We run machining and assembly lines where people still load parts between conveyors, machines and fixtures. We want one six-axis industrial robot arm on its own stand, with a light two-finger gripper, for all these cells.

1. Volume: 1,500 a year. Mid-priced: cost matters, but not at the expense of reliability.
2. Payload: 16 kg, gripper included, with its centre 150 mm beyond the tool face and 120 mm off its axis. Allow 10 kg more on the forearm and 20 kg on the turning base.
3. Reach: 1,611 mm from the vertical axis to the wrist centre, with full load.
4. Speed: at least 140°/s on the first three axes, 300°/s on the fourth and fifth, and 550°/s on the sixth.
5. The arm turns through a full circle with no dead sector.
6. Repeatability: ±0.05 mm.
7. On three sides, conveyors up to 650 mm high pass 400 mm from the vertical axis. The turning body must clear them.
8. The stand must be anchored within 750 mm square of concrete floor.
9. Without stand and gripper, the robot weighs at most 260 kg.
10. Tools fit ISO 9409-1-50-7-M6.
11. Our control cabinets supply three-phase 400 V drives through a size 24B rectangular plug, and data through an M23 plug. Air is at 6 bar.
12. Coolant mist and dust: IP65.
13. The first three axes need hard stops that withstand their drives' full torque. The arm holds its pose when power fails.
14. The wrist must be exchangeable in the cell without opening its gearing.
15. The gripper holds parts of up to 1 kg, opens by at least 20 mm, and must not scratch painted parts.

## Design

**What full stretch asks of the joints**

1. *The governing pose.* The arm is level and fully stretched, with the load's centre 331 mm from the wrist centre (√(308² + 120²)). I budget 27 kg for the link arm, 48 kg for the forearm with its motors and 15 kg for the wrist. About the shoulder, A2, that gives 79 + 320 + 191 N m, plus 264 for the payload and 94 for the extra 10 kg: about 950 N m. The elbow, A3, sees about 276 N m. These masses are estimates.

2. *Lengths.* The shoulder stands 260 mm ahead of the vertical axis. The link is 680 mm, and the forearm 670 mm with a 35 mm drop: 260 + 680 + 671 = 1,611 mm.

**Keeping weight off the shoulder**

3. *Wrist motors behind the elbow.* Putting the A5 and A6 motors in the wrist would save two shafts. But it moves 8 kg from 0.43 m to about 1.35 m from A2 and adds 72 N m. The shoulder would need 1,020 N m against 1,000 rated. So three 4 kg motors stand behind the elbow, and two tubes and a rod run concentrically through the forearm.

4. *Aluminium A356 for column, link arm and forearm.* At the same walls, an iron link arm weighs 46 kg more and adds 135 N m, again past the rating. The base does not swing, so it is ductile iron.

5. *One arm, no fork.* A fork needs a second arm and an outboard bearing. The reducers have their own main bearings, and the forearm returns to the column's middle plane, only 55 mm from the middle of the A2 reducer. One hollow link arm is enough, and it also carries the cables.

6. *No counterbalance.* A spring would unload A2, but it adds weight and a wearing part. By the estimates, the drive just carries the load without one.

**Six drives, joint by joint**

7. *A1 and A2:* 10 N m motors through 125:1 cycloidal reducers. Rated torque is 1,000 N m and peak 2,500, against 950 held at A2. At 156°/s the motor turns at 3,250 rpm.

8. *A3:* a 6 N m motor and a smaller 125:1 unit, 410 N m rated against 276. Its pinion crosses above the wrist shafts, which is the reason for the 35 mm drop.

9. *A4 and A5:* the load asks 16 × 9.81 × 0.331 = 52 N m, about 56 with the moving housing. Belts and 50:1 strain wave units give 74:1 and 69.75:1, and 75 N m lasting.

10. *A6:* 16 × 9.81 × 0.12 = 19 N m against 40. Mitre gears, a 32-to-48-tooth belt stage and a 16:1 planetary gearbox make 24:1. Each mitre pair has 0.08 mm of backlash at an 18 mm radius, or 15 arcmin. At the flange the two pairs leave 15/24 + 15/16 = 1.6 arcmin.

**Stopping after more than a full turn**

11. *A1.* A fixed block always costs part of the circle. Here the column's buffer tips a lever from one rib of the base to another, which gives ±185°. Peak torque is 2,500 / 0.149 = 16.8 kN at the buffer. The lever leans on the rib 201 mm above its pivot and is pushed at about 290 mm, so the pivot holds 7.5 kN. Bending is worst 117 mm up, where the shank is 29 mm wide and 19 mm thick: about 330 MPa. S355 of that thickness yields at 345 MPa, so it only just bears this.

12. *A2 and A3.* Steel plates carry polyurethane buffers that meet the link arm's flanks. Stretched and loaded, the arm has about 111 kg m² about A2, so at 156°/s it carries ½ × 111 × 2.72² = 410 J. One A2 block absorbs 625 J. The motor's push comes on top: at full torque over a 25 mm stroke it adds 2,500 × 0.025 / 0.15 = 420 J, so the drive must be cut off at once. Even then, the rotor's spin (about 0.0018 kg m² at 3,250 rpm, 100 J) and the arm's weight (up to 140 J) are more than the 215 J left. So the A2 stop misses a crash at full speed, and with the motor still pushing it would need 410 + 420 + 240 = 1,070 J. At the same stroke that takes a round block about 98 mm wide, which pushes with about 106 kN instead of 62. Set clear of the column, it would reach past the link arm's rounded outer edge and not bear fully. A longer stroke would gain little, as the motor pushes all along it. Before release, the blocks' shape, the flank that they meet and the plate's dowels in the aluminium column have to be worked out together. The model doesn't have this stronger stop.

**Standing over the conveyors**

13. *The stand's height.* The end of the shoulder motor swings out to about 410 mm from the vertical axis. Where it passes 400 mm it is only about 620 mm above the robot's foot, too low for a 650 mm conveyor. A welded steel box raises the foot by 350 mm, which puts even the column's underside above the conveyors.

14. *Anchoring.* Braking with the arm upright gives 2,500 N m plus 2.2 kN at 1.025 m, about 4.7 kN m. Eight 12 mm anchors in a 670 mm plate share it, at about 2.3 kN for the worst one.

**Cables that survive the turning**

15. *Rolling loops in the base.* Two bundles lie in a loop round the base tower. Their lower runs lie on the foot and their upper runs slide on a ring shelf, so A1 rolls them instead of twisting them. One bundle feeds the A1 and A2 motors. The other passes through the link arm, then bows out beside the elbow and crosses to the forearm in the sector that the link arm never enters. No motor cable enters the wrist.

**Bought parts**

Motors with brakes and resolvers, reducers, bearings, belts, seals, buffers, connectors, valves and gripper. The 140 N gripper moves each jaw 12 mm. The fingers are made, not bought: turned from acetal, to spare paint.

**Making 1,500 a year**

- Large housings: sand castings with cores, milled. They are too large and too few for dies. They need draft, machining stock on seats and openings for the cores.
- Stand, stop plates, sheet covers and brackets: laser-cut plate, bent or rolled where needed. Tapped holes are drilled afterwards.
- Shafts, the driven pulleys and the tool flange: turned C45. The shafts' bearing seats are ground.
- Pinions and mitre gears: 16MnCr5, case hardened.
- Gaskets: die cut.
- Edges where a milled face runs out through a curved cast skin are deburred by hand, which costs time.

**Assembly and service**

1. Weld and paint the stand, and anchor it.
2. Fit stop lever, connector housing, posts and shelf to the base. Fit reducers and buffers to the column, and lower it on.
3. Bolt the base down with three M20 screws over a round and a diamond pin.
4. Fit the A1 and A2 motors, then the link arm.
5. Build the forearm on a bench, from the outer tube inwards, and bolt it on.
6. Build, shim and grease the wrist on its own. It slides onto the forearm's keyed shaft ends and takes six M6 screws.
7. Draw in the cables, fill with oil, close the drum and zero each axis with its gauge.
8. Add gripper and valves.

Forearm belts are reached through two covered windows and tensioned by sliding their motors. The wrist's belts have eccentric rollers.

**Check against the brief**

1. Volume: met in the choice of processes. Cost: not costed; quotes are needed before release.
2. Payload: met statically by every drive, on the estimated masses. The tilting load on the reducers' own bearings is to be tested. A2 has only about 5% in hand at full stretch, so long holds there aren't shown: the masses must be worked out from the model, and a shortfall needs a stronger drive. The forearm's extra load has a threaded pad. The turning base's can use the threads meant for fork-lift pockets. The strain wave units are rated 53 N m at 2,000 rpm, below the 56 asked, and turn at 2,750 rpm at full speed. Their life under constant full load is to be worked out and tested; larger units may be needed.
3. Reach: met in length, 1,611 mm; under full load it hangs on A2.
4. Speed: geared for 156, 330 and 615°/s. Lifting at full stretch and speed takes 950 × 2.72 = 2.6 kW at A2, above the motor's 2.5 kW, so it is for short moves only. With gearing losses the motor gives 2.9 kW even at 140°/s (2.3 / 0.8), so its duty cycle has to be worked out. To be tested under load.
5. Full circle: met, 370°.
6. Repeatability: to be tested. There are no encoders on the outputs, and A4 to A6 disturb one another, which the controller must correct. A6's gears can play 2.6 arcmin, or 0.09 mm at 120 mm off its axis, so all joints' play has to be added up.
7. Conveyor clearance: met, about 747 mm.
8. Floor: met, 670 mm square.
9. Mass: not shown, as the estimate of 235 kg is only 25 under the limit; the pieces have to be added up. Stand and gripper bring the total to 377 kg.
10. Tool face: met, seven M6 and a pin hole on a 50 mm circle.
11. Supplies: plug sizes and air met; the 24B's contacts, 30 for six motors, are still to be agreed with the buyer.
12. IP65: to be tested. The drum has a 4 mm gap under the column, so the connector housing, which reaches into it, relies on its own gaskets and grommets.
13. Stops: at peak torque an A2 block takes 2,500 / 0.15 = 16.7 kN of its 62, and A3's pin 1,020 / 0.1585 = 6.4 kN, 28 MPa at its foot: both met. Their plates' screws and dowels have to be worked out. On A1 the lever has under 5% in hand, and the height of the push is approximate, so it needs a wider shank and is to be tested at peak torque. Not met on A2 at full speed, even with the drive cut off at once, until a stronger stop is worked out. A full-speed crash is to be tested; buffers and lever are replaced after it. A4 and A6 are limited by the controller only. Every motor has a brake; its holding torque is to be tested, against at least 950 / 125 = 7.6 N m at A2.
14. Wrist exchange: met, six screws and closed gear rooms.
15. Gripper: 24 mm of opening, met. These fingers take parts about 51 to 74 mm wide; other widths need other fingers. With friction of 0.2, two jaws hold 56 N against 10 N of weight. Braking at A2's peak torque adds about 37 N (2,500 / 111 × 1.65), so the hold on wet parts has to be worked out. Grip at the fingertips is to be tested, as are marks on paint.

design.py (build123d, millimetres) builds the pieces and their assembly, and ends with product, the parts list, where each made piece names the folder of its shop programs. Part 1 of 5:

FILE: design.py
"""Six-axis industrial robot, 16 kg and 1611 mm, on a welded pedestal, with a pneumatic two-finger gripper.

Each link has its own frame: x forward along the link, y to the robot's left, z up when the arm is stretched out level.
Motors, reducers and turned pieces are built about z.
"""

import functools
import math
from bisect import bisect
from collections import namedtuple
from itertools import accumulate

from build123d import *


# ---------------------------------------------------------------- axes

SHOULDER_OUT, SHOULDER_UP = 260, 675  # A2 from A1, and above the foot
LINK_LENGTH = 680  # A2 to A3
FOREARM_LENGTH, ELBOW_DROP = 670, 35  # the wrist centre ahead of A3, and below it
FLANGE_OUT = 158  # the tool flange from the wrist centre
POSE = {"A1": 45, "A2": -112.2, "A3": 62.8, "A4": 0, "A5": 21, "A6": 0}
RANGE = {"A1": (-185, 185), "A2": (-155, 35), "A3": (-130, 154), "A4": (-350, 350), "A5": (-130, 130), "A6": (-350, 350)}
SPEED = {"A1": 156, "A2": 156, "A3": 156, "A4": 330, "A5": 330, "A6": 615}
PAYLOAD, ARM_LOAD, COLUMN_LOAD = 16, 10, 20  # kg
LOAD_OUT, LOAD_OFF = 150, 120  # the rated payload's centre: beyond the flange, and off its axis

# ---------------------------------------------------------------- features

PITCH = {3: 0.5, 4: 0.7, 5: 0.8, 6: 1, 8: 1.25, 10: 1.5, 12: 1.75, 14: 1.5, 16: 2, 20: 2.5}  # M14 is the fine thread of the oil plugs
TAP_DRILL = {3: 2.5, 4: 3.3, 5: 4.2, 6: 5, 8: 6.8, 10: 8.5, 12: 10.2, 14: 12.5, 16: 14, 20: 17.5}
CLEAR = {3: 3.4, 4: 4.5, 5: 5.5, 6: 6.6, 8: 9, 10: 11, 12: 13.5, 16: 17.5, 20: 22}
LEAD_IN = 0.5  # chamfer at the mouth of a seat and on the end of a spigot
EDGE_BREAK = 0.4  # on cut edges that a hand meets; the programs cut it
PLAY = 0.03  # a spigot or a sliding shaft end under its H7 bore
PIN_PLAY = 0.03  # an oversize reamer's, where a dowel clocks a piece that a spigot centres
TIGHT = 0.02  # a pressed shaft end over its H7 bore
SNUG, SEATED = 0.01, 0.016  # ball bearings: an m5 shaft over the inner ring's bore, an N7 seat under the outer ring
ROOMY = 0.07  # on seats over 100 across, which are milled round
SQUEEZE = 0.3  # the rubber rim of a shaft seal or a grommet over its bore
DRAFT, STOCK, PRINT = math.tan(math.radians(2)), 3, 40  # castings: draft, stock on machined faces, and how far a core runs on into the sand
X, Y, Z = Vector(1, 0, 0), Vector(0, 1, 0), Vector(0, 0, 1)

# Holes go into a plane, against its normal. kind: "drill" (pointed), "flat" (flat floor), "ream", "pin" (reamed down to the point),
# "bore" (H7, flat floor), "seat" (a bore with a lead-in) or "tap".
Holes = namedtuple("Holes", "name on spots d depth kind")
Round = namedtuple("Round", "outside inside", defaults=[None])  # a turned piece: corners (radius, z), z rising
Shaft = namedtuple("Shaft", "blank seats holes slots", defaults=[(), ()])  # a Round with key seats, holes and open key slots
CENTRE = [(0, 0)]


def polar(r, degrees):
    return r * math.cos(math.radians(degrees)), r * math.sin(math.radians(degrees))


def ring(pcd, count, first=0):
    return [polar(pcd / 2, first + 360 * k / count) for k in range(count)]


def grid(xs, ys):
    return [(x, y) for x in xs for y in ys]


def facing(origin, normal, x_dir=None):
    return Plane(origin, x_dir=x_dir or (Y if abs(Vector(normal).X) > 0.9 else X), z_dir=normal)


def shifted(on, x=0, y=0, z=0):
    return Plane(on.from_local_coords((x, y, z)), on.x_dir, on.z_dir)


def flipped(on):
    return Plane(on.origin, on.x_dir, -on.z_dir)


def outline(corners, radius=0):
    face = Face(Wire.make_polygon(corners))
    return face.fillet_2d(radius, face.vertices()) if radius else face


def circle(r, x=0, y=0):
    return Face(Wire.make_circle(r, Plane((x, y, 0))))


def stadium(length, width):
    a, r = (length - width) / 2, width / 2
    return Face(Wire([edge for s in (1, -1) for edge in (
        Edge.make_three_point_arc((s * a, -s * r), (s * (a + r), 0), (s * a, s * r)), Edge.make_line((s * a, s * r), (-s * a, s * r)))]))


def kidney(r, w, a, b):
    """A slot of half width w along the radius r, from the angle a to b."""
    tip = lambda angle, way: Vector(polar(r, angle)) + Vector(polar(w, angle + 90 * way))
    return Face(Wire([Edge.make_three_point_arc(*points) for points in (
        (polar(r + w, a), polar(r + w, (a + b) / 2), polar(r + w, b)), (polar(r + w, b), tip(b, 1), polar(r - w, b)),
        (polar(r - w, b), polar(r - w, (a + b) / 2), polar(r - w, a)), (polar(r - w, a), tip(a, -1), polar(r + w, a)))]))


def oblong(x0, x1, y0, y1, radius=0):
    return outline([(x0, y0), (x1, y0), (x1, y1), (x0, y1)], radius)


def turned(profile, on=Plane.XY, mode=Mode.ADD):
    """Revolves corners (radius, height) about the plane's normal."""
    revolve(outline([on.from_local_coords((r, 0, z)) for r, z in profile]), Axis(on.origin, on.z_dir), mode=mode)


def sleeve(bore, d, z0, z1, on=Plane.XY, mode=Mode.ADD):
    turned([(bore / 2, z0), (d / 2, z0), (d / 2, z1), (bore / 2, z1)], on, mode)


def steps(*rows):
    """Corners of a turned outline from rows (diameter, from, to), with a lead-in at both ends and on each rising or falling edge."""
    corners = []
    for k, (d, z0, z1) in enumerate(rows):
        before, after = rows[k - 1][0] if k else 0, rows[k + 1][0] if k + 1 < len(rows) else 0
        corners += [(d / 2 - LEAD_IN, z0), (d / 2, z0 + LEAD_IN)] if d - before > 3 else [(d / 2, z0)]
        corners += [(d / 2, z1 - LEAD_IN), (d / 2 - LEAD_IN, z1)] if d - after > 3 else [(d / 2, z1)]
    return corners


def bores(*rows):
    """The same for a stepped bore, with a lead-in at both mouths."""
    corners = [(d / 2, z) for d, z0, z1 in rows for z in (z0, z1)]
    (r0, z0), (r1, z1) = corners[0], corners[-1]
    first = [(r0 + LEAD_IN, z0), (r0, z0 + LEAD_IN)] if r0 > 4 else [(r0, z0)]
    last = [(r1, z1 - LEAD_IN), (r1 + LEAD_IN, z1)] if r1 > 4 else [(r1, z1)]
    return first + corners[1:-1] + last


def lathe_blank(shape):
    inside = shape.inside or [(0, shape.outside[0][1]), (0, shape.outside[-1][1])]
    turned(shape.outside + inside[::-1])


def slab(face, z0, z1, on=Plane.XY, mode=Mode.ADD):
    extrude(on.offset(z0) * face, amount=z1 - z0, dir=on.z_dir, mode=mode)


def boss(on, d, depth, stock=0, mode=Mode.ADD):
    """A cast boss, d across at its face on the plane, that widens with draft into the casting."""
    turned([(0, stock), (d / 2 - DRAFT * stock, stock), (d / 2 + DRAFT * depth, -depth), (0, -depth)], on, mode)


def pad(on, x0, x1, y0, y1, radius, depth, stock=0, mode=Mode.ADD, beyond=0):
    """The same with an oblong face. If it reaches the parting at depth, it narrows again beyond."""
    levels = [(z, DRAFT * (abs(z + depth) - depth)) for z in sorted({stock, -depth, -depth - beyond})]
    loft([on.offset(z) * oblong(x0 + less, x1 - less, y0 + less, y1 - less, radius - less) for z, less in levels], ruled=True, mode=mode)


def hole_profile(h):
    r, point = h.d / 2, 1 / math.tan(math.radians(59))
    if h.kind == "tap":
        core, deep = TAP_DRILL[h.d] / 2, h.depth + 2 * PITCH[h.d]
        return [(0, 0), (r, 0), (r, -h.depth), (core, -h.depth), (core, -deep), (0, -deep - core * point)]
    if h.kind == "seat":
        return [(0, 0), (r + LEAD_IN, 0), (r, -LEAD_IN), (r, -h.depth), (0, -h.depth)]
    if h.kind == "ream":
        return [(0, 0), (r, 0), (r, -h.depth), (r - 0.1, -h.depth), (r - 0.1, -h.depth - 1), (0, -h.depth - 1 - (r - 0.1) * point)]
    return [(0, 0), (r, 0), (r, -h.depth), (0, -h.depth - r * point * (h.kind in ("drill", "pin")))]


def drill(*patterns):
    for h in patterns:
        tool = Solid.revolve(outline([(r, 0, z) for r, z in hole_profile(h)]), 360, Axis.Z)
        add([shifted(h.on, x, y).location * tool for x, y in h.spots], mode=Mode.SUBTRACT, clean=False)


def threads(*patterns):
    """The tapped holes of a piece, as product lists them."""
    return [{"male": False, "d": h.d, "pitch": PITCH[h.d], "from": tuple(h.on.from_local_coords((x, y, 0))), "to": tuple(h.on.from_local_coords((x, y, -h.depth)))}
            for h in patterns if h.kind == "tap" for x, y in h.spots]


# ---------------------------------------------------------------- lofted bodies


def section(x, y0, y1, z0, z1, n, mid, slope, side):
    """The outline across X at x: y0 to y1 wide at height mid, z0 to z1 high. n: 2 an ellipse, 3 full, 6 nearly square; (above, below) if they differ. Both halves lean in from mid by slope, the draft."""
    y, half, edges = (y0 + y1) / 2, (y1 - y0) / 2, []
    for high, power in zip((z1 - mid, z0 - mid), n if isinstance(n, tuple) else (n, n)):
        if abs(high) < 1e-6:
            edges.append(Edge.make_line((x, y1, mid), (x, y0, mid)))
            continue
        lean = min(slope * abs(high), 0.6 * half)
        turns = [k * math.pi / 400 for k in range(401)]
        rise = [abs(math.sin(t)) ** (2 / power) if 0 < k < 400 else 0 for k, t in enumerate(turns)]
        fine = [Vector(x, y + (half - lean * r) * math.copysign(abs(math.cos(t)) ** (2 / power), math.cos(t)), mid + high * r) for t, r in zip(turns, rise)]
        run = [0, *accumulate((b - a).length for a, b in zip(fine, fine[1:]))]
        spots = [(bisect(run, s := run[-1] * k / 12) - 1, s) for k in range(1, 12)]
        points = [fine[0], *(fine[i] + (fine[i + 1] - fine[i]) * ((s - run[i]) / (run[i + 1] - run[i])) for i, s in spots), fine[-1]]
        ways = [Vector(0, -lean, way * high).normalized() * (run[-1] / 12) for way in (1, -1)]
        edges.append(Edge.make_spline(points, ways, parameters=list(range(13)), scale=False))
    return Wire([edges[side < 0], Edge.make_line((x, y0, mid), (x, y1, mid))] if side else edges)


def rounded(s, depth, how):
    """Rows that close the end s over depth: a "dome", a barrel about "y" or "z" (which narrows at its tip, for draft), or "flat" with an edge of that radius."""
    x, y0, y1, z0, z1, n, mid = s
    y, out = (y0 + y1) / 2, []
    for f in (0.12, 0.2, 0.3, 0.4, 0.5, 0.6, 0.7, 0.8, 0.87, 0.93, 0.97, 0.99, 1):
        fy, fz = {"dome": (f, f), "y": (1, f), "z": (f, 1 - (1 - f) ** 4 * 1.3), "flat": (1, 1)}[how]
        edge = abs(depth) * (1 - f) * (how == "flat")
        out.append((x + depth * (1 - math.sqrt(1 - f * f)), y + (y0 - y) * fy + edge, y + (y1 - y) * fy - edge, mid + (z0 - mid) * fz + edge, mid + (z1 - mid) * fz - edge, n, mid))
    return out


def even(rows):
    """Rows at even steps, on curves that pass through the given ones and never overshoot them: a loft through uneven sections bulges."""
    flat = [(*r[:5], *(r[5] if isinstance(r[5], tuple) else (r[5], r[5])), r[6]) for r in rows]
    steps = [math.hypot(b[0] - a[0], max(abs(v - u) for u, v in zip(a[1:5], b[1:5]))) for a, b in zip(flat, flat[1:])]
    rates = [[(v - u) / h for u, v in zip(a, b)] for a, b, h in zip(flat, flat[1:], steps)]
    slopes = [rates[0], *([2 * p * q / (p + q) if p * q > 0 else 0 for p, q in zip(a, b)] for a, b in zip(rates, rates[1:])), rates[-1]]
    out, count = [], min(max(round(sum(steps) / 15), 20), 40)
    for i in range(count):
        s, k = i * sum(steps) / (count - 1), 0
        while k < len(steps) - 1 and s > steps[k]:
            s, k = s - steps[k], k + 1
        t, h = s / steps[k], steps[k]
        r = [(1 + 2 * t) * (1 - t) ** 2 * a + t * (1 - t) ** 2 * h * p + t * t * (3 - 2 * t) * b + t * t * (t - 1) * h * q for a, b, p, q in zip(flat[k], flat[k + 1], slopes[k], slopes[k + 1])]
        out.append((*r[:5], (r[5], r[6]), r[7]))
    return out


def laid(rows, wall, start, end, past):
    rows = [(*r[:5], r[5] if len(r) > 5 else 2.5, r[6] if len(r) > 6 else (r[3] + r[4]) / 2) for r in rows]
    if wall:
        slope = lambda k, i: (rows[min(k + 1, len(rows) - 1)][i] - rows[max(k - 1, 0)][i]) / (rows[min(k + 1, len(rows) - 1)][0] - rows[max(k - 1, 0)][0])
        rows = [(r[0], *(r[i] + wall * math.hypot(1, slope(k, i)) * (1 if i % 2 else -1) for i in range(1, 5)), *r[5:]) for k, r in enumerate(rows)]
    for way, how in ((1, start), (-1, end)):
        first, rest = (rows[0], rows[1:]) if way > 0 else (rows[-1], rows[-2::-1])
        first = (first[0] + way * (wall if how else -past * bool(wall)), *first[1:])
        rows = ((rounded(first, way * max(how[0] - wall, 1), how[1]) if how else [first]) + rest)[::way]
    return even(rows)


def body(rows, wall=0.0, start=None, end=None, side=0, past=1.0, draft=1.5, at=Plane.XY):
    """A smooth solid along X through rows (x, y0, y1, z0, z1, n, mid); n and mid may be left off; mid = z0 (a flat bottom) is for solid bodies with square or dome ends only.
    start, end: (depth, "dome", "y", "z" or "flat") closes that end inside the first or last x, round or with an edge radius, and the next row lies further in than depth; None cuts it square and leaves it open.
    With wall: the room inside, which runs past an open end. side: 1 or -1 gives only what lies above or below mid; a room then reaches 1 past it, so that a half shell is the one less the other. at: where X, Y and Z lie."""
    rows = [(*r[:6], r[6] - side * bool(wall)) for r in laid(rows, wall, start, end, past)]
    near = [(rows[max(k - 1, 0)], rows[min(k + 1, len(rows) - 1)]) for k in range(len(rows))]
    steep = [min(math.hypot(1, max(abs(b[1] - a[1]), abs(b[2] - a[2])) / (b[0] - a[0])), 4) for a, b in near]
    return Solid.make_loft([at * section(*r, math.tan(math.radians(draft)) * s, side) for r, s in zip(rows, steep)])


# ---------------------------------------------------------------- standard parts

CAP_HEADS = {3: (5.5, 2.5), 4: (7, 3), 5: (8.5, 4), 6: (10, 5), 8: (13, 6), 10: (16, 8), 12: (18, 10), 16: (24, 14)}  # ISO 4762: head, key
HEX_HEADS = {20: (30, 12.5)}  # ISO 4017: across flats, height
BEARINGS = {"6000": (10, 26, 8), "6900": (10, 22, 6), "6003": (17, 35, 10), "688": (8, 16, 5), "6805": (25, 37, 7), "6906": (30, 47, 9)}  # all sealed on both sides
BEARING_CLEARANCE = {"6000": "C3", "6900": "C3", "6003": "C4", "688": "C4", "6805": "C3", "6906": "C3"}  # ISO 5753: their pressed seats take up more than the normal clearance
Key = namedtuple("Key", "width high length sunk")  # DIN 6885 A
SMALL_KEY, TUBE_KEY = Key(3, 3, 8, 1.6), Key(4, 4, 12, 2.2)  # narrower and shallower than the standard's, for the tubes' thin walls
WASHERS = {5: (5.3, 10, 1), 6: (6.4, 12, 1.6), 8: (8.4, 16, 1.6), 10: (10.5, 20, 2), 20: (21, 37, 3)}  # ISO 7089, 300 HV
SERRATED_WASHER = (5.3, 10, 0.6)  # DIN 6798 A: its teeth cut through the coat, to earth a cover
SEALING_RINGS = {6: (6.2, 10, 1), 14: (14.2, 18, 1.5)}  # DIN 7603 A, copper
SET_SCREW = 6  # ISO 4026 M4, its length


def hexagon(across_flats):
    return outline(ring(across_flats / math.cos(math.pi / 6), 6))


def make_screw(d, length):
    head, key = CAP_HEADS[d]
    with BuildPart() as screw:
        turned([(0, -length), (d / 2 - 0.5, -length), (d / 2, 0.5 - length), (d / 2, 0), (head / 2, 0), (head / 2, 0.9 * d), (head / 2 - 0.09 * d, d), (0, d)])
        slab(hexagon(key), 0.45 * d, d, mode=Mode.SUBTRACT)
    return screw.part


def make_bolt(d, length):
    with BuildPart() as bolt:
        turned([(0, -length), (d / 2 - 0.6, -length), (d / 2, 0.6 - length), (d / 2, 0), (0, 0)])
        slab(hexagon(HEX_HEADS[d][0]), 0, HEX_HEADS[d][1])
    return bolt.part


def make_set_screw(d, length):
    with BuildPart() as screw:
        turned([(0, -length), (d / 2 - 0.5, -length), (d / 2, 0.5 - length), (d / 2, 0), (0, 0)])
        slab(hexagon(d / 2), -0.6 * d, 0, mode=Mode.SUBTRACT)
    return screw.part


def hub_tap(bore, z, angle=90):
    """For a set screw in a hub with a wall of 7, at an angle from the key."""
    return Holes("set screw", facing((*polar(bore / 2 + 7, angle), z), polar(1, angle), polar(1, angle - 90)), CENTRE, 4, 9, "tap")


def make_grommet(cable, hole):
    r = hole / 2 + SQUEEZE
    with BuildPart() as grommet:  # slit, so that it goes on behind the plugs
        turned([(cable / 2, -14), (r - 1, -14), (r, -12), (r, 0), (cable / 2, 1)])
    return grommet.part


def make_ring(bore, d, length):
    """A washer, spacer, bush or roller."""
    with BuildPart() as piece:
        sleeve(bore, d, 0, length)
    return piece.part


def make_pin(d, length):
    with BuildPart() as pin:
        turned([(0, 0), (d / 2 - 0.4, 0), (d / 2, 0.4), (d / 2, length - 0.4), (d / 2 - 0.4, length), (0, length)])
    return pin.part


def ball_row(size, play=0):
    """The balls of the largest bearing, which alone locates its shaft, drawn as a ring on the inner race."""
    bore, d, width = BEARINGS[size]
    return Pos(0, 0, width / 4 - play) * make_ring(bore + 1, (bore + d) / 2 + 2 * play, width / 2 + 2 * play) if size == "6906" else []


def make_inner_ring(size):
    bore, d, width = BEARINGS[size]
    return make_ring(bore, bore + 0.32 * (d - bore), width) + ball_row(size)


def make_outer_ring(size):
    bore, d, width = BEARINGS[size]
    return make_ring(bore + 0.32 * (d - bore) + 0.1, d, width) - ball_row(size, 0.05)


def make_o_ring(bore, cord):
    with BuildPart() as o_ring:
        Torus((bore + cord) / 2, cord / 2)
    return o_ring.part


def make_circlip(groove, d, thick):
    with BuildPart() as circlip:  # DIN 471
        sleeve(groove, d, 0, thick)
        slab(oblong(0, d, -1.5, 1.5), 0, thick, mode=Mode.SUBTRACT)
    return circlip.part


INTERNAL_CIRCLIP_T = 1.75  # ring thickness
INTERNAL_CIRCLIP_LUG = 6.4  # height of the lugs, across the ring
INTERNAL_CIRCLIP_B = 4.4  # ring's width opposite the gap
INTERNAL_CIRCLIP_HOLE = 2.5  # plier holes
INTERNAL_CIRCLIP_GROOVE = 49.5  # groove diameter
INTERNAL_CIRCLIP_GAP = 7.3  # gap between the lugs, fitted
INTERNAL_CIRCLIP_SLOT = 1.85  # groove width, DIN 472 for a bore of 47


def make_internal_circlip_ring():
    outer = INTERNAL_CIRCLIP_GROOVE / 2  # it presses on the groove's floor
    reach, across = outer - INTERNAL_CIRCLIP_LUG + INTERNAL_CIRCLIP_HOLE, INTERNAL_CIRCLIP_GAP / 2 + INTERNAL_CIRCLIP_HOLE  # a plier hole from the middle of the ring, and of the gap
    turn = math.asin(across / reach)
    with BuildPart() as ring:
        with BuildSketch() as flat:
            Circle(outer + INTERNAL_CIRCLIP_B)
            with Locations((0, -0.2 * INTERNAL_CIRCLIP_B)):
                Circle(outer - 0.8 * INTERNAL_CIRCLIP_B, mode=Mode.SUBTRACT)  # off centre: the ring thins towards its lugs
            with Locations(Location((0, 0, 0), (0, 0, math.degrees(turn)))):
                with Locations((-INTERNAL_CIRCLIP_GAP / 4, -outer)):
                    Rectangle(2 * INTERNAL_CIRCLIP_HOLE + INTERNAL_CIRCLIP_GAP / 2, 2 * INTERNAL_CIRCLIP_LUG)
            mirror(about=Plane.YZ)
            Circle(outer, mode=Mode.INTERSECT)
            Rectangle(INTERNAL_CIRCLIP_GAP, 2 * outer, align=(Align.CENTER, Align.MAX), mode=Mode.SUBTRACT)
            fillet(flat.vertices(), 0.2 * INTERNAL_CIRCLIP_B)
            with Locations(*[(side * across, -reach * math.cos(turn)) for side in (-1, 1)]):
                Circle(INTERNAL_CIRCLIP_HOLE / 2, mode=Mode.SUBTRACT)  # for the pliers
        extrude(amount=INTERNAL_CIRCLIP_T)
    return ring.part


SEAL_WIDTH, CORD = 7, 2


def ring_groove(spigot, z):
    """For an O-ring that is squeezed by a fifth: diameter, from, to."""
    return spigot - 1.6 * CORD, z - 0.7 * CORD, z + 0.7 * CORD


def groove(d, z0, z1):
    sleeve(d, d + 2 * CORD, z0, z1, mode=Mode.SUBTRACT)


def make_shaft_seal(shaft, d):
    r, lip = (d + SQUEEZE) / 2, shaft / 2
    with BuildPart() as seal:
        turned([(r, 0), (r, SEAL_WIDTH), (lip + 1, SEAL_WIDTH), (lip, 3), (lip, 1), (lip + 2.5, 1), (lip + 2.5, 5), (r - 2, 5), (r - 2, 0)])
    return seal.part


def make_oil_plug():
    with BuildPart() as plug:  # DIN 908 M14x1.5
        turned([(0, -12), (6.4, -12), (7, -11.4), (7, 0), (9.5, 0), (9.5, 3), (0, 3)])
        slab(hexagon(6), -4, 3, mode=Mode.SUBTRACT)
    return plug.part


def key_plane(d, z, key):
    """The floor of a key's seat on the +x side of a shaft about z."""
    return Plane((d / 2 - key.sunk, 0, z), x_dir=Z, z_dir=X)


def make_key(key):
    with BuildPart() as piece:
        slab(stadium(key.length, key.width), 0, key.high)
    return piece.part


def key_seats(seats):
    for d, z, key in seats:
        slab(stadium(key.length, key.width), 0, key.high, key_plane(d, z, key), Mode.SUBTRACT)


def keyway_top(d, key):
    return d / 2 - key.sunk + key.high + 0.2


def keyway(d, key, z0, z1, top=None):
    slab(oblong(0, top or keyway_top(d, key), -key.width / 2, key.width / 2), z0, z1, mode=Mode.SUBTRACT)


def key_slot(key, mouth, depth):
    """The open slot in a socket's wall, as it lies on a key's plane at z = 0."""
    return Pos(mouth, 0) * stadium(2 * depth, key.width + PLAY)


def slot_socket(key, mouth, depth):
    slab(key_slot(key, mouth, depth), 0, 30, key_plane(2 * key.sunk, 0, key), Mode.SUBTRACT)


def chip_room(d, key, mouth, floor):
    """The groove that a blind keyway ends in: diameter, from, to."""
    return 2 * keyway_top(d, key) + 1.4, *(floor + math.copysign(away, mouth - floor) for away in (0.5, 5.5))


def blind_keyway(d, key, mouth, floor):
    sleeve(0, *chip_room(d, key, mouth, floor), mode=Mode.SUBTRACT)
    keyway(d, key, *sorted((mouth, floor + math.copysign(4.5, mouth - floor))))


# ---------------------------------------------------------------- servo motors, bought

# The flange face lies on z = 0 and the shaft points to -z. Flanges to IEC 60072. sockets: (y, z) of the power and the resolver socket on the +x side.
# shift: how far slots in the flange let the motor slide either way along y, to tension a belt.
Motor = namedtuple("Motor", "name half flat flange length spigot pcd screw shaft reach key sockets kg rating shift", defaults=[0])
LARGE_MOTOR = Motor("Large motor", 75, 39, 14, 196, 130, 165, 10, 24, 40, Key(8, 7, 22, 4), ((0, 108), (0, 170)), 13, "155 flange, 2.5 kW, 400 V, 10 N m, 8 A")
MEDIUM_MOTOR = Motor("Medium motor", 63, 44, 11, 172, 110, 130, 8, 19, 35, Key(6, 6, 18, 3.5), ((0, 96), (0, 148)), 8, "126 flange, 1.5 kW, 400 V, 6 N m, 4.5 A")
SMALL_MOTOR = Motor("Small motor", 36, 29, 8, 198, 60, 75, 5, 14, 30, Key(5, 5, 16, 3), ((-13, 116), (13, 172)), 4, "72 flange, 0.75 kW, 400 V, 2 N m, 2.2 A", 2)
MOTOR_SHARES = {"housing": 0.2, "stator": 0.38, "rotor": 0.2, "brake": 0.11, "resolver": 0.02, "cap": 0.05, "bearing": 0.01, "socket": 0.01}  # of the mass, each
MOTOR_HOLES = {5: 5.8, 8: 10, 10: 12}  # IEC 60072, by the screw
MOTOR_CAP, MOTOR_BRAKE, MOTOR_BEARING = 44, 26, 10  # lengths
SOCKET_UP, SOCKET_OUT, SOCKET_THREAD = 16, 14, 10  # an angled M23 socket: its axis over the motor, its shoulder, its thread
POWER_PLUG, RESOLVER_PLUG = 74, 52


def motor_section(m):
    corners = [Vector(p).rotate(Axis.Z, 90 * k) for k in range(4) for p in ((m.half, m.flat), (m.flat, m.half))]
    return outline(corners, 3).cut(*[circle(2 * m.screw + m.shift, x, y) for x, y in ring(m.pcd + 2 * m.screw, 4, 45)])


def motor_bore(m):
    return m.pcd - 2 * m.screw - 8


def make_motor_housing(m):
    top = m.length - MOTOR_CAP
    with BuildPart() as housing:
        slab(oblong(-m.half, m.half, -m.half, m.half), 0, m.flange)
        sleeve(0, m.pcd + 2.4 * m.screw, 0, m.flange, mode=Mode.INTERSECT)
        slab(motor_section(m), m.flange, top)
        turned([(0, -3), (m.spigot / 2 - LEAD_IN, -3), ((m.spigot - PLAY) / 2, LEAD_IN - 3), ((m.spigot - PLAY) / 2, 0), (0, 0)])
        turned([(0, -3), (m.shaft / 2 + 0.05, -3), (m.shaft / 2 + 0.05, 3), (m.shaft, 3), (m.shaft, 3 + MOTOR_BEARING), (motor_bore(m) / 2, 3 + MOTOR_BEARING),
                (motor_bore(m) / 2, top), (0, top)], mode=Mode.SUBTRACT)
        hole = MOTOR_HOLES[m.screw]
        for spot in ring(m.pcd, 4, 45):
            slab(Pos(spot) * Rot(0, 0, 90) * (stadium(hole + 2 * m.shift, hole) if m.shift else circle(hole / 2)), 0, m.flange, mode=Mode.SUBTRACT)
    return housing.part


def make_motor_stator(m):
    r, top = motor_bore(m) / 2, m.length - MOTOR_CAP - MOTOR_BRAKE - 3
    with BuildPart() as stator:  # the stack with a winding head at each end
        turned([(0.62 * r, 16), (0.9 * r, 16), (0.9 * r, 30), (r, 30), (r, top - 14), (0.9 * r, top - 14), (0.9 * r, top), (0.62 * r, top), (0.62 * r, top - 14),
                (0.58 * r, top - 14), (0.58 * r, 30), (0.62 * r, 30)])
    return stator.part


def rotor_end(m):
    return Holes("shaft end", flipped(Plane.XY).offset(m.reach), CENTRE, 6, 16, "tap")


def make_motor_rotor(m):
    front, magnets, rear = 3 + MOTOR_BEARING + PLAY, m.length - MOTOR_CAP - MOTOR_BRAKE - 17, m.length - MOTOR_CAP + 2 - PLAY
    with BuildPart() as rotor:
        lathe_blank(Round(steps((m.shaft, -m.reach, front), (m.shaft + 3, front, 30), (0.58 * motor_bore(m) - 1.2, 30, magnets), (m.shaft + 3, magnets, rear), (m.shaft, rear, m.length - 12))))
        slab(stadium(m.key.length, m.key.width), 0, m.key.high, key_plane(m.shaft, -8 - m.key.length / 2, m.key))
        drill(rotor_end(m))
    return rotor.part


def make_motor_brake(m):
    r, top, hub = motor_bore(m) / 2, m.length - MOTOR_CAP, m.shaft / 2 + 2
    with BuildPart() as brake:  # counter plate, friction disc, armature and magnet
        turned([(hub, top - MOTOR_BRAKE), (r - 3, top - MOTOR_BRAKE), (r - 3, top - 23), (r - 7, top - 23), (r - 7, top - 19), (r, top - 19), (r, top), (hub, top)])
    return brake.part


def make_motor_resolver(m):
    with BuildPart() as resolver:
        sleeve(m.shaft + 0.6, 52, m.length - 30, m.length - 14)
    return resolver.part


def make_motor_bearing(m):
    return make_ring(m.shaft + 0.06, 2 * m.shaft, MOTOR_BEARING)


def make_motor_cap(m):
    low, top = m.length - MOTOR_CAP, m.length
    with BuildPart() as cap:
        slab(motor_section(m), low, top)
        if m is not SMALL_MOTOR:  # a faceted end, and the plug over the shaft
            loft([Plane.XY.offset(z) * outline(ring(d, 8, 22.5)) for z, d in ((low, 2.7 * m.half), (top - 11, 2.7 * m.half), (top, 1.3 * m.half))], ruled=True, mode=Mode.INTERSECT)
            turned([(0, top), (16, top), (16, top + 10), (19, top + 10), (19, top + 13), (17, top + 15), (0, top + 15)])
        turned([(0, low), (m.shaft, low), (m.shaft, top - 30), (26, top - 30), (26, top - 10), (0, top - 10)], mode=Mode.SUBTRACT)
    return cap.part


def make_motor_socket():
    with BuildPart() as socket:
        turned([(0, 0), (12, 0), (12, 3), (13, 4), (13, 26), (10, 30), (0, 30)])
        turned([(0, 0), (12.5, 0), (12.5, SOCKET_OUT), (11.5, SOCKET_OUT), (11.5, SOCKET_OUT + SOCKET_THREAD), (0, SOCKET_OUT + SOCKET_THREAD)], facing((0, 0, SOCKET_UP), X))
    return socket.part


def make_plug(length):
    with BuildPart() as plug:  # keyed M23 plug: coupling nut, body, gland
        turned([(11.5, 0), (13.5, 0), (13.5, 20), (12, 21), (12, 24), (13, 25), (13, length - 16), (10, length - 13), (10, length - 2), (8, length), (0, length),
                (0, SOCKET_THREAD + 1), (11.5, SOCKET_THREAD + 1)])
    return plug.part


# ---------------------------------------------------------------- cycloidal reducers of A1 to A3, bought, and their pinions

# The carrier's face toward the motor lies on z = 0, and the unit hangs below it. The case seats on its flange's lower face.
Cycloid = namedtuple("Cycloid", "name carrier body flange length flange_top seat pcd count screw bolt_pcd bolt_angles sunk module pin journal case_ring face_ring kg rating")
LARGE_REDUCER = Cycloid("Large reducer", 164, 186, 221, 80, 28, 52, 204, 16, 10, 140, (37.5, 52.5, 67.5, 82.5), 20, 1.25, 5, 24, (181, 3), (156, 2), 13.9, "1225 N m")
SMALL_REDUCER = Cycloid("Small reducer", 114, 130, 159, 66, 22, 42, 145, 12, 8, 96, (41, 60, 79), 12, 0.8, 3.5, 16, (126, 2.5), (108, 1.5), 6.3, "412 N m")
REDUCER_SHARES = {"case": 0.32, "carrier": 0.424, "crank": 0.03, "disc": 0.07, "bearing": 0.013}  # of the mass, each
PINION_TEETH, CRANK_TEETH, RING_PINS, BACKLASH = 18, 45, 50, 0.08
CARRIER_RECESS = 4
LARGE_GAP, SMALL_GAP = 70, 108  # from the motor's flange to the carrier
LARGE_SEAL, SEAL_DEPTH = (40, 62), 20  # under the motor's flange
SMALL_SEAL, SMALL_SEAL_DEPTH = (18, 30), 23  # from the carrier: it keeps the oil out of the forearm's hollow, which the pinion crosses


def spur_outline(module, teeth):
    """Involute teeth of 20 degrees, the first on +x."""
    pitch = module * teeth / 2
    base, root, tip = pitch * math.cos(math.radians(20)), pitch - 1.25 * module, pitch + module
    involute = lambda r: math.tan(math.acos(min(base / r, 1))) - math.acos(min(base / r, 1))
    half = lambda r: math.degrees((math.pi * module / 2 - BACKLASH) / (2 * pitch) + involute(pitch) - involute(r))
    start, edges = max(base, root), []
    for k in range(teeth):
        a, step = 360 * k / teeth, 360 / teeth
        for s in (-1, 1):
            edges.append(Edge.make_three_point_arc(*[polar(r, a + s * half(r)) for r in (start, (start + tip) / 2, tip)]))
            if start > root:
                edges.append(Edge.make_line(polar(root, a + s * half(root)), polar(start, a + s * half(start))))
        edges.append(Edge.make_three_point_arc(polar(tip, a - half(tip)), polar(tip, a), polar(tip, a + half(tip))))
        edges.append(Edge.make_line(polar(root, a + half(root)), polar(root, a + step - half(root))))
    return Face(Wire(edges))


def crank_spots(c):
    return ring(c.module * (PINION_TEETH + CRANK_TEETH), 3)


def carrier_bolts(c):
    return [polar(c.bolt_pcd / 2, a + k) for k in (0, 120, 240) for a in c.bolt_angles]


def case_threads(c):
    return Holes("case flange", flipped(Plane.XY).offset(c.seat), ring(c.pcd, c.count), c.screw, c.seat - c.flange_top, "tap")


def carrier_posts(c, grow=0):
    """The three kidney-shaped posts that join the carrier's plates through the discs."""
    return [kidney(c.bolt_pcd / 2, 0.75 * c.screw + grow, k + c.bolt_angles[0], k + c.bolt_angles[-1]) for k in (0, 120, 240)]


def disc_thickness(c):
    return c.length / 8


def throw(c):
    return c.pin / 5


def main_bearing_heights(c):
    return -c.length / 2 + disc_thickness(c) + 3, -c.length / 2 - 2 * disc_thickness(c) - 3


def make_reducer_case(c):
    r, inner, end, middle, room = (c.body - PLAY) / 2, c.carrier / 2 + 0.05, 2 - c.length, -c.length / 2, disc_thickness(c) + 0.1
    bore, cord = c.case_ring
    with BuildPart() as case:
        turned([(inner, -6), (r, -6), (r, -c.flange_top), (c.flange / 2, -c.flange_top), (c.flange / 2, -c.seat), (r, -c.seat), (r, end + 1), (r - 1, end), (inner, end)])
        sleeve(bore, c.body, -c.seat - 8 - 0.7 * cord, -c.seat - 8 + 0.7 * cord, mode=Mode.SUBTRACT)
        for z in main_bearing_heights(c):
            sleeve(0, c.carrier + 2 * c.pin, z, z + disc_thickness(c), mode=Mode.SUBTRACT)
        slab(circle(c.carrier / 2 + 4).cut(*[circle(c.pin / 2, x, y) for x, y in ring(c.carrier + 8, RING_PINS)]), middle - room, middle + room, mode=Mode.SUBTRACT)
        drill(case_threads(c))
    return case.part


def make_reducer_carrier(c):
    middle, room = -c.length / 2, disc_thickness(c) + 0.1
    bore, cord = c.face_ring
    with BuildPart() as carrier:
        sleeve(c.module * PINION_TEETH + 8, c.carrier - PLAY, middle + room, 0)
        for post in carrier_posts(c):
            slab(post, middle - room, middle + room)
        sleeve(0, c.carrier - PLAY, -c.length, middle - room)
        sleeve(bore - 0.4 * cord, bore + 2.4 * cord, -0.8 * cord, 0, mode=Mode.SUBTRACT)
        drill(Holes("gear pockets", Plane.XY, crank_spots(c), c.module * (CRANK_TEETH + 2) + 2, disc_thickness(c) + 3, "flat"),
              Holes("crank bearings", Plane.XY, crank_spots(c), c.journal + 0.06, c.length, "flat"),
              Holes("bolts", Plane.XY, carrier_bolts(c), CLEAR[c.screw], c.length, "flat"),
              Holes("bolt heads", Plane.XY.offset(c.sunk - c.length), carrier_bolts(c), CAP_HEADS[c.screw][0] + 1, c.sunk, "flat"))
    return carrier.part


def make_reducer_crank(c):
    middle, wide = -c.length / 2, disc_thickness(c)
    with BuildPart() as crank:
        slab(spur_outline(c.module, CRANK_TEETH), -2 - wide, -2)
        sleeve(0, c.journal, 2 - c.length, -2 - wide)
        slab(circle(c.journal / 2 + 3, 0, throw(c)), middle, middle + wide + 0.05)
        slab(circle(c.journal / 2 + 3, 0, -throw(c)), middle - wide - 0.05, middle)
        sleeve(0, c.journal + 10, middle - 0.35, middle + 0.35)  # parts the two discs
    return crank.part


def make_reducer_disc(c):
    def rim(t):  # the path of a pin as the disc sees it, less the pin
        r, e, wobble = c.carrier / 2 + 4, throw(c), RING_PINS * t + 90
        normal = (Vector(polar(r, t)) - Vector(polar(e * RING_PINS, wobble))).normalized()
        return Vector(polar(r, t)) - Vector(polar(e, wobble)) - normal * (c.pin / 2 + 0.15)

    count, half = 8 * (RING_PINS - 1), disc_thickness(c) / 2
    with BuildPart() as disc:
        lobes = Wire([Edge.make_spline([rim(360 * k / count) for k in range(count)], periodic=True)])
        windows = [*carrier_posts(c, throw(c) + 0.3), *[circle(c.journal / 2 + 3.03, x, y) for x, y in crank_spots(c)], circle(c.journal / 2)]
        slab(Face(lobes, [w.outer_wire() for w in windows]), 0.4 - half, half)
    return disc.part


def make_reducer_bearing(c):
    return make_ring(c.carrier + 0.03, c.carrier + 2 * c.pin, disc_thickness(c))


def pinion_blank(m, c, gap, *rows):
    """In the motor's frame: teeth, a neck for the hob to run out, and the rows of shank and sleeve; the seal runs on the first."""
    end = -gap - 13
    tips, neck = c.module * (PINION_TEETH + 2) / 2, c.module * (PINION_TEETH - 3)
    return Round([(tips - LEAD_IN, end), (tips, end + LEAD_IN), (tips, -gap), (neck / 2, -gap), *steps((neck, -gap, rows[0][1]), *rows)[2:]],
                 bores((CLEAR[6], end, -m.reach), (m.shaft, -m.reach, -6)))


LARGE_PINION = pinion_blank(LARGE_MOTOR, LARGE_REDUCER, LARGE_GAP, (LARGE_SEAL[0], -48, -6))
SMALL_PINION = pinion_blank(MEDIUM_MOTOR, SMALL_REDUCER, SMALL_GAP, (SMALL_SEAL[0], -95, -43), (30, -43, -6))


def make_pinion(blank, m, c):
    end = blank.outside[0][1]
    with BuildPart() as pinion:
        lathe_blank(blank)
        slab(circle(20).cut(spur_outline(c.module, PINION_TEETH)), end, end + 13, mode=Mode.SUBTRACT)
        blind_keyway(m.shaft, m.key, blank.outside[-1][1], -m.reach)
    return pinion.part


# ---------------------------------------------------------------- wrist gearing

BELT_PITCH, BELT_LAND, BELT_BACK = 5, 0.572, 1.168  # HTD 5M: pitch, and the land and the back from the pitch line
BELT_TOOTH = [(0.6, 1.9), (1.3, 1.1), (1.5, 0)]  # half a tooth: along the belt, below the land
GROOVE_WIDE, GROOVE_DEEP = 3.175, 2.2
Belt = namedtuple("Belt", "driver driven length width idler", defaults=[False])
A4_BELT, A5_BELT = Belt(25, 37, 340, 15), Belt(25, 31, 325, 15)  # in the forearm
A5_WRIST_BELT, A6_WRIST_BELT = Belt(32, 36, 475, 9, True), Belt(32, 48, 420, 9, True)
IDLER_AT, IDLER_D, IDLER_BORE, IDLER_THROW, IDLER_HIGH = (-52, 31), 26, 17, 4, 14  # an eccentric roller on the back of each wrist belt; its place from A5
WAVE_RATIO, PLANET_RATIO = 50, 16


def pitch_radius(teeth):
    return teeth * BELT_PITCH / (2 * math.pi)


def pulley_d(teeth):
    return round(2 * (pitch_radius(teeth) - BELT_LAND), 2)


def belt_path(belt, c):
    """Clockwise along the pitch line, with the driven pulley about z and the driver at c on +x.
    For each wheel: its centre, its radius (negative on the belt's back), the angle at which the belt runs on, the wrapped length, and the run to the next."""
    wheels = [(Vector(0, 0), pitch_radius(belt.driven)), (Vector(c, 0), pitch_radius(belt.driver))] + [(-Vector(IDLER_AT), -IDLER_D / 2 - BELT_BACK)] * belt.idler
    spans = [(q - p, r - s) for (p, r), (q, s) in zip(wheels, wheels[1:] + wheels)]
    off = [math.atan2(span.Y, span.X) + math.acos(less / span.length) for span, less in spans]
    return [(centre, r, off[k - 1], r * ((off[k - 1] - off[k]) % math.copysign(math.tau, r)), math.sqrt(span.length ** 2 - less ** 2))
            for k, ((centre, r), (span, less)) in enumerate(zip(wheels, spans))]


def centres(belt):
    c = belt.length / 3
    for _ in range(8):
        c += (belt.length - sum(wrap + run for *_, wrap, run in belt_path(belt, c))) / 2
    return round(c, 1)


def make_belt(belt):
    path = belt_path(belt, centres(belt))
    starts = [0, *accumulate(wrap + run for *_, wrap, run in path[:-1])]

    def point(s, h=BELT_BACK):  # s along the pitch line, h outside it
        k = bisect(starts, s) - 1
        centre, r, on, wrap, _ = path[k]
        wound = min(s - starts[k], wrap)
        return centre + Vector(r + h, starts[k] + wound - s).rotate(Axis.Z, math.degrees(on - wound / r))

    tooth = [(-u, h) for u, h in BELT_TOOTH[::-1]] + BELT_TOOTH
    teeth = [point((k + 0.5) * BELT_PITCH + u, -BELT_LAND - h) for k in range(belt.length // BELT_PITCH) for u, h in tooth]
    with BuildPart() as piece:
        rim = Wire([edge for s, after, (*_, wrap, _) in zip(starts, starts[1:] + starts, path) for edge in (
            Edge.make_three_point_arc(point(s), point(s + wrap / 2), point(s + wrap)), Edge.make_line(point(s + wrap), point(after)))])
        slab(Face(rim, [Wire.make_polygon(teeth)]), -belt.width / 2, belt.width / 2)
    return piece.part


def make_idler_hub():
    with BuildPart() as hub:  # it is turned about its screw by the hexagon, and then clamped
        sleeve(0, IDLER_BORE + 2, 0, 1.4)
        sleeve(0, IDLER_BORE, 1.4, 11.6)
        slab(hexagon(IDLER_BORE + 2), 11.6, IDLER_HIGH)
        with Locations((-IDLER_THROW, 0)):
            Hole(3.1)
    return hub.part


def make_idler_roller():
    with BuildPart() as roller:
        sleeve(IDLER_BORE + 2 * PLAY, IDLER_D, 1.5, 11.5)
    return roller.part


def grooves(teeth, z0, z1):
    gap = Solid.extrude(Pos(pulley_d(teeth) / 2 - GROOVE_DEEP + 3, 0, z0) * stadium(6, GROOVE_WIDE), (0, 0, z1 - z0))
    add([gap.rotate(Axis.Z, 360 * k / teeth) for k in range(teeth)], mode=Mode.SUBTRACT)


def make_flanged_pulley(belt, bore, key, length, *taps):
    """A stock pulley: flange, teeth, flange and hub, from z = 0 up."""
    d, wide = pulley_d(belt.driver), belt.width + 2
    with BuildPart() as pulley:
        sleeve(0, d, 1, 1 + wide)
        grooves(belt.driver, 1, 1 + wide)
        sleeve(0, d + 5, 0, 1)
        sleeve(0, d + 5, 1 + wide, 2 + wide)
        sleeve(0, bore + 14, 2 + wide, length)
        Hole(bore / 2)
        keyway(bore, key, 0, length)
        drill(*taps)
    return pulley.part


# The mitre gears stand on +z with the apex of their cones at the origin. They run in grease.
MITRE_MODULE, MITRE_TEETH, MITRE_FRONT, MITRE_BACK = 2, 18, 14, 26
MITRE_ADDENDUM, MITRE_DEDENDUM, MITRE_BACKLASH = 1.8, 2.7, 0.08  # the backlash of a pair
SHIM = 0.5  # between each gear and its shoulder at MITRE_BACK; picked in steps of 0.02 to set the mesh
MITRE_R = MITRE_MODULE * MITRE_TEETH / 2
MITRE_CONE = MITRE_R * math.sqrt(2)
MITRE_TIP = MITRE_R + MITRE_ADDENDUM / math.sqrt(2), MITRE_R - MITRE_ADDENDUM / math.sqrt(2)
MITRE_HEAD = [(MITRE_FRONT * MITRE_TIP[0] / MITRE_TIP[1], MITRE_FRONT), MITRE_TIP, (15, 2 * MITRE_R - 15)]
MITRE_BORE = 10
MITRE_BLANK = Round([*MITRE_HEAD, (12.5, MITRE_HEAD[-1][1]), (12.5, MITRE_BACK - 1), (7.5, MITRE_BACK - 1), (7.5, MITRE_BACK - SHIM)], bores((MITRE_BORE, MITRE_FRONT, MITRE_BACK - SHIM)))
# The gear that drives A5 is cut on a hollow shaft of its own, with a socket for the A5 tube at its tail and a bearing of the A6 input shaft in its toe.
TUBE_GEAR_BEARINGS, TUBE_GEAR_END, A5_SOCKET, SOCKET_DEEP = (MITRE_BACK, 69), 103, 18, 22
CIRCLIP = (23.9, 28.5, 1.2)
CIRCLIP_GROOVE = (CIRCLIP[0], TUBE_GEAR_BEARINGS[1] + 7, TUBE_GEAR_BEARINGS[1] + 8.3)
TUBE_GEAR_BLANK = Round([*MITRE_HEAD, (14, MITRE_HEAD[-1][1]), (14, MITRE_BACK - SHIM), ((25 + SNUG) / 2, MITRE_BACK - SHIM), *steps((25 + SNUG, MITRE_BACK, 80), (24, 80, TUBE_GEAR_END))[2:]],
                        bores((16 - SEATED, MITRE_FRONT, MITRE_FRONT + 5), (13, MITRE_FRONT + 5, MITRE_FRONT + 7), (17, MITRE_FRONT + 7, TUBE_GEAR_END - SOCKET_DEEP),
                              (A5_SOCKET, TUBE_GEAR_END - SOCKET_DEEP, TUBE_GEAR_END)))
TUBE_GEAR_SLOT = (SMALL_KEY, TUBE_GEAR_END, 17)


def mitre_flank():
    """One side of a tooth gap on the back cone, from the root up: (across, above the pitch cone)."""
    base = MITRE_CONE * math.cos(math.radians(20))
    involute = lambda r: math.tan(math.acos(base / r)) - math.acos(base / r)
    half = lambda r: (math.pi * MITRE_MODULE + MITRE_BACKLASH) / (4 * MITRE_CONE) + involute(r) - involute(MITRE_CONE)
    flank = [(r * math.sin(half(r)), r * math.cos(half(r)) - MITRE_CONE) for r in (base + 0.1, MITRE_CONE + 0.3, MITRE_CONE + MITRE_ADDENDUM + 0.5)]
    return [(flank[0][0], -MITRE_DEDENDUM), *flank]


def mitre_point(across, above, size=1):
    return Vector(MITRE_R + above / math.sqrt(2), across, MITRE_R - above / math.sqrt(2)) * size


def mitre_teeth():
    def gap(size):
        left, right = ([mitre_point(s * t, h, size) for t, h in mitre_flank()] for s in (1, -1))
        return Wire([Edge.make_line(right[0], left[0]), Edge.make_line(*left[:2]), Edge.make_three_point_arc(*left[1:]), Edge.make_line(left[-1], right[-1]),
                     Edge.make_three_point_arc(*right[:0:-1]), Edge.make_line(right[1], right[0])])

    cutter = Solid.make_loft([gap(0.62), gap(1.05)], ruled=True)
    add([cutter.rotate(Axis.Z, 360 * k / MITRE_TEETH) for k in range(MITRE_TEETH)], mode=Mode.SUBTRACT)


def make_mitre_gear():
    with BuildPart() as gear:
        lathe_blank(MITRE_BLANK)
        mitre_teeth()
        keyway(MITRE_BORE, SMALL_KEY, MITRE_FRONT, MITRE_BACK)
    return gear.part


def make_tube_mitre_gear():
    with BuildPart() as gear:
        lathe_blank(TUBE_GEAR_BLANK)
        mitre_teeth()
        groove(*CIRCLIP_GROOVE)
        slot_socket(*TUBE_GEAR_SLOT)
    return gear.part


# The flat strain wave unit of A4 and A5 stands on its housing's rear face, with the output up.
WAVE_D, WAVE_LENGTH, WAVE_OUTPUT_D, WAVE_BORE = 112, 36, 88, 30
WAVE_SEAL, WAVE_INNER_SEAL, WAVE_RIM = (WAVE_OUTPUT_D, 100), (WAVE_BORE, 40), 33
WAVE_HOUSING_TAPS = Holes("housing", flipped(Plane.XY), ring(100, 8, 22.5), 5, 10, "tap")
WAVE_OUTPUT_TAPS = Holes("output", Plane.XY.offset(WAVE_LENGTH), ring(72, 8, 22.5), 6, 10, "tap")


def make_wave_housing():
    r = (WAVE_D - PLAY) / 2
    with BuildPart() as housing:  # circular spline and the outer ring of the crossed rollers
        turned([(21.05, 0), (r - 1, 0), (r, 1), (r, WAVE_RIM), (WAVE_OUTPUT_D / 2 + 0.03, WAVE_RIM), (WAVE_OUTPUT_D / 2 + 0.03, 12), (41, 12), (41, 2), (21.05, 2)])
        sleeve(0, WAVE_SEAL[1], WAVE_RIM - SEAL_WIDTH, WAVE_RIM, mode=Mode.SUBTRACT)
        drill(WAVE_HOUSING_TAPS)
    return housing.part


def make_wave_output():
    r = (WAVE_OUTPUT_D - PLAY) / 2
    with BuildPart() as output:  # flexspline and the inner ring
        turned([(39.7, 3), (40.6, 3), (40.6, 21), (r, 21), (r, WAVE_LENGTH - 0.5), (r - 0.5, WAVE_LENGTH), (20, WAVE_LENGTH), (20, 21), (39.7, 21)])
        drill(WAVE_OUTPUT_TAPS)
    return output.part


def make_wave_generator():
    with BuildPart() as generator:
        sleeve(WAVE_BORE, 35, 0, 1)
        sleeve(WAVE_BORE, 42, 1, 20)
        sleeve(42, 79.3, 3, 11)
        keyway(WAVE_BORE, TUBE_KEY, 0, 20)
    return generator.part


# The planetary gearbox of A6 seats on z = 0, with the output up.
PLANET_BODY, PLANET_FLANGE, PLANET_OUTPUT_D, PLANET_OUT = 56, 12, 44, 14
PLANET_BACK, PLANET_FLOOR, PLANET_NOTCH, PLANET_RING, PLANET_SEAL = -66, -60, -32, -10, (PLANET_OUTPUT_D, 54)
PLANET_SCREWS, PLANET_PIN = ring(67, 8, 22.5), [polar(18.5, 30)]

PLANET_OUTPUT_TAPS = Holes("output", Plane.XY.offset(PLANET_OUT), ring(21, 6), 5, 10, "tap")


def make_planet_housing():
    r, bore = (PLANET_BODY - PLAY) / 2, PLANET_OUTPUT_D / 2 + 0.03
    with BuildPart() as housing:
        turned([(6.53, -92), (16, -92), (16, PLANET_BACK), (r - 1, PLANET_BACK), (r, PLANET_BACK + 1), (r, 0), (39, 0), (39, PLANET_FLANGE - 1), (38, PLANET_FLANGE), (bore, PLANET_FLANGE),
                (bore, PLANET_FLOOR), (6.53, PLANET_FLOOR)])
        sleeve(0, PLANET_SEAL[1], PLANET_FLANGE - SEAL_WIDTH, PLANET_FLANGE, mode=Mode.SUBTRACT)
        groove(*ring_groove(PLANET_BODY, PLANET_RING))
        drill(Holes("gauge pin", facing((PLANET_BODY / 2, 0, PLANET_NOTCH), X), CENTRE, FEELER + 1, 8, "flat"))
        top = Plane.XY.offset(PLANET_FLANGE)
        drill(Holes("screws", top, PLANET_SCREWS, CLEAR[4], PLANET_FLANGE, "flat"), Holes("heads", top, PLANET_SCREWS, 8, 4, "flat"))
    return housing.part


def make_planet_output():
    with BuildPart() as output:
        lathe_blank(Round(steps((40, PLANET_FLOOR + 2, PLANET_NOTCH - 6), (PLANET_OUTPUT_D - PLAY, PLANET_NOTCH - 6, PLANET_OUT))))
        sleeve(0, 13.1, PLANET_FLOOR, PLANET_FLOOR + 20, mode=Mode.SUBTRACT)
        notch(facing((PLANET_OUTPUT_D / 2, 0, PLANET_NOTCH), X, Z), 6)
        drill(PLANET_OUTPUT_TAPS, Holes("dowel", PLANET_OUTPUT_TAPS.on, PLANET_PIN, 4, 6, "flat"))
    return output.part


def make_planet_input():
    with BuildPart() as sun:
        lathe_blank(Round(steps((10 + TIGHT, MITRE_FRONT - SWING_NOSE, MITRE_BACK - SWING_NOSE), (13, MITRE_BACK - SWING_NOSE, PLANET_FLOOR + 19.9))))
        sleeve(0, 20, PLANET_FLOOR + 0.05, PLANET_FLOOR + 1.95)
        key_seats([(MITRE_BORE, (MITRE_FRONT + MITRE_BACK) / 2 - SWING_NOSE, SMALL_KEY)])
    return sun.part


# ---------------------------------------------------------------- zeroing gauges and buffers

GAUGE_LENGTH, GAUGE_WIDTH, GAUGE_THICK = 54, 22, 7.94
GAUGE_SCREWS = grid((-17, 17), (0,))
GAUGE_HOLES = [Holes("screws", Plane.XY.offset(GAUGE_THICK), GAUGE_SCREWS, CLEAR[5], 9, "drill"), Holes("cartridge", Plane.XY.offset(GAUGE_THICK), CENTRE, 8, 11, "tap")]
NOTCH_PIN = Round(steps((8 + 2 * TIGHT, -10, 0), (15, 0, 5)))
NOTCH_HIGH, NOTCH_DEEP = NOTCH_PIN.outside[-1][1], 1.5
FEELER, FEELER_LIFT = 6, 1.5  # a gauge's pin, and how far its spring holds it off the notched face
BUFFER_BORE, BUFFER_D, BUFFER_LENGTH = 40, 64, 36  # the polyurethane sleeve of the A1 and A3 stops
BUFFER_WASHER = (8.4, 50, 3)
BLOCK_BUFFER_D, BLOCK_BUFFER_LENGTH = 75, 50  # the A2 stops
STOP_THICK, STOP_DOWEL, STOP_DOWEL_SUNK = 19.05, (12, 32), 15
STOP_DOWEL_PLAY = 0.1  # in the plates' bored holes, so that any plate goes onto any casting's dowels
STOP_TOP = Plane.XY.offset(STOP_THICK)


def gauge_holes(on, guide, tapped=8):
    return [Holes("gauge holder", on, GAUGE_SCREWS, 5, tapped, "tap"), Holes("gauge pin", on, CENTRE, FEELER, guide, "ream")]


def notch(on, half):
    """The V that a gauge's pin drops into; it runs along the plane's x."""
    slab(outline([(0, -NOTCH_DEEP), (NOTCH_DEEP, 0), (-NOTCH_DEEP, 0)]), -half, half, Plane(on.origin, on.y_dir, on.x_dir), Mode.SUBTRACT)


def make_gauge_holder():
    with BuildPart() as holder:
        slab(oblong(-GAUGE_LENGTH / 2, GAUGE_LENGTH / 2, -GAUGE_WIDTH / 2, GAUGE_WIDTH / 2, 6), 0, GAUGE_THICK)
        drill(*GAUGE_HOLES)
    return holder.part


def make_gauge_cartridge(reach):
    """reach: from the holder's seat to the notched face."""
    r, tip = (FEELER - PLAY) / 2, FEELER_LIFT - reach - GAUGE_THICK
    with BuildPart() as cartridge:  # a sprung pin under a screw cap, drawn as one piece
        turned([(0, tip), (0.3, tip), (r, tip + r), (r, -7), (4, -7), (4, 0), (8.5, 0), (8.5, 10), (6, 13), (0, 14)])
    return cartridge.part


def make_notch_pin():
    with BuildPart() as pin:
        lathe_blank(NOTCH_PIN)
        notch(Plane.XY.offset(NOTCH_HIGH), 10)
    return pin.part


def make_block_buffer():
    r = BLOCK_BUFFER_D / 2
    with BuildPart() as buffer:
        turned([(0, -20), (5, -20), (5, 0), (r, 0), (r, BLOCK_BUFFER_LENGTH - 6), (r - 6, BLOCK_BUFFER_LENGTH), (0, BLOCK_BUFFER_LENGTH)])
    return buffer.part


def make_wrist_buffer():
    with BuildPart() as buffer:
        turned([(0, -6), (2, -6), (2, 0), (7.5, 0), (7.5, 8), (5.5, 10), (0, 10)])
    return buffer.part


# ---------------------------------------------------------------- pedestal

PEDESTAL_HIGH, PEDESTAL_AHEAD = 350, 12  # its middle lies ahead of A1, so that the foot's front lobe finds room
FLOOR_PLATE, FLOOR_THICK = 670, 15.88
TOP_PLATE, TOP_THICK, PLATE_CORNER = 550, 19.05, 4
PEDESTAL_BOX, PEDESTAL_WALL, PEDESTAL_BEND = 425, 9.53, 13  # two of the box's corners keep the brake's radius
WALL_HIGH = PEDESTAL_HIGH - FLOOR_THICK - TOP_THICK
ANCHORS, ANCHOR_HOLE = [(-295, -130), (295, -130), (-130, 295), (130, -295), (130, 295), (-130, -295), (295, 130), (-295, 130)], 14
ANCHOR_HOLES = Holes("anchors", Plane.XY.offset(FLOOR_THICK), ANCHORS, ANCHOR_HOLE, FLOOR_THICK + 6, "drill")
FOOT_BOLTS = ring(500, 3)
FOOT_PINS = [polar(228, a) for a in (100, 260)]  # a round pin locates the foot, and a diamond pin clocks it
FOOT_PIN, FOOT_PIN_SUNK = (12, 30), 16
DIAMOND_D, DIAMOND_LAND, DIAMOND_THICK = 11.92, 2, 9  # its head takes up 0.21 either way in the distance of the two holes
DIAMOND_SHANK = 8  # p6, pressed in until the head's shoulder seats
TOP_VENT = 80
TOP_FACE = Plane((-PEDESTAL_AHEAD, 0, TOP_THICK))
PEDESTAL_EARTH = (-235, -160)
TOP_HOLES = [Holes("earth", TOP_FACE, [PEDESTAL_EARTH], 6, TOP_THICK + 2, "tap"), Holes("foot bolts", TOP_FACE, FOOT_BOLTS, 20, TOP_THICK + 6, "tap"),
             *[Holes("foot pin", TOP_FACE, [at], d, TOP_THICK + 2, "ream") for at, d in zip(FOOT_PINS, (FOOT_PIN[0], DIAMOND_SHANK))],
             Holes("lifting eyes", Plane.XY.offset(TOP_THICK), [(245, 240), (-245, -240)], 12, TOP_THICK + 4, "tap")]


def square(side, radius):
    return oblong(-side / 2, side / 2, -side / 2, side / 2, radius)


def make_floor_plate():
    with BuildPart() as plate:
        slab(square(FLOOR_PLATE, PLATE_CORNER), 0, FLOOR_THICK)
        drill(ANCHOR_HOLES)
    return plate.part


def make_floor_anchor():
    with BuildPart() as anchor:  # rod, washer and nut, without the 110 mm of rod in the concrete
        turned([(0, -FLOOR_THICK), (6, -FLOOR_THICK), (6, 0), (12, 0), (12, 2.5), (6, 2.5), (6, 17), (5, 18), (0, 18)])
        slab(hexagon(18), 2.5, 13)
    return anchor.part


def make_diamond_pin():
    """The lands lie on x, across the line to the round pin."""
    (d, length), r = FOOT_PIN, DIAMOND_D / 2
    land = math.sqrt(r ** 2 - (DIAMOND_LAND / 2) ** 2)
    relief = [(d, d), (d, DIAMOND_LAND / 2), (land, DIAMOND_LAND / 2), (0, DIAMOND_THICK / 2), (-land, DIAMOND_LAND / 2), (-d, DIAMOND_LAND / 2), (-d, d)]
    with BuildPart() as pin:
        lathe_blank(Round(steps((DIAMOND_SHANK + TIGHT, 0, FOOT_PIN_SUNK), (DIAMOND_D, FOOT_PIN_SUNK, length))))
        for a in (0, 180):
            slab(Rot(0, 0, a) * outline(relief), FOOT_PIN_SUNK, length, mode=Mode.SUBTRACT)
    return pin.part


def make_top_plate():
    with BuildPart() as plate:
        slab(square(TOP_PLATE, PLATE_CORNER), 0, TOP_THICK)
        Hole(TOP_VENT / 2)
        drill(*TOP_HOLES)
    return plate.part


def make_pedestal_wall():
    """Two sides of the box with the bend between them."""
    half = PEDESTAL_BOX / 2
    with BuildPart() as wall:
        slab(oblong(-PEDESTAL_BOX, half, -PEDESTAL_BOX, half, PEDESTAL_BEND + PEDESTAL_WALL), 0, WALL_HIGH)
        slab(oblong(-2 * PEDESTAL_BOX, half - PEDESTAL_WALL, -2 * PEDESTAL_BOX, half - PEDESTAL_WALL, PEDESTAL_BEND), 0, WALL_HIGH, mode=Mode.SUBTRACT)
        slab(oblong(PEDESTAL_WALL - half, PEDESTAL_BOX, -half, PEDESTAL_BOX), 0, WALL_HIGH, mode=Mode.INTERSECT)
    return wall.part
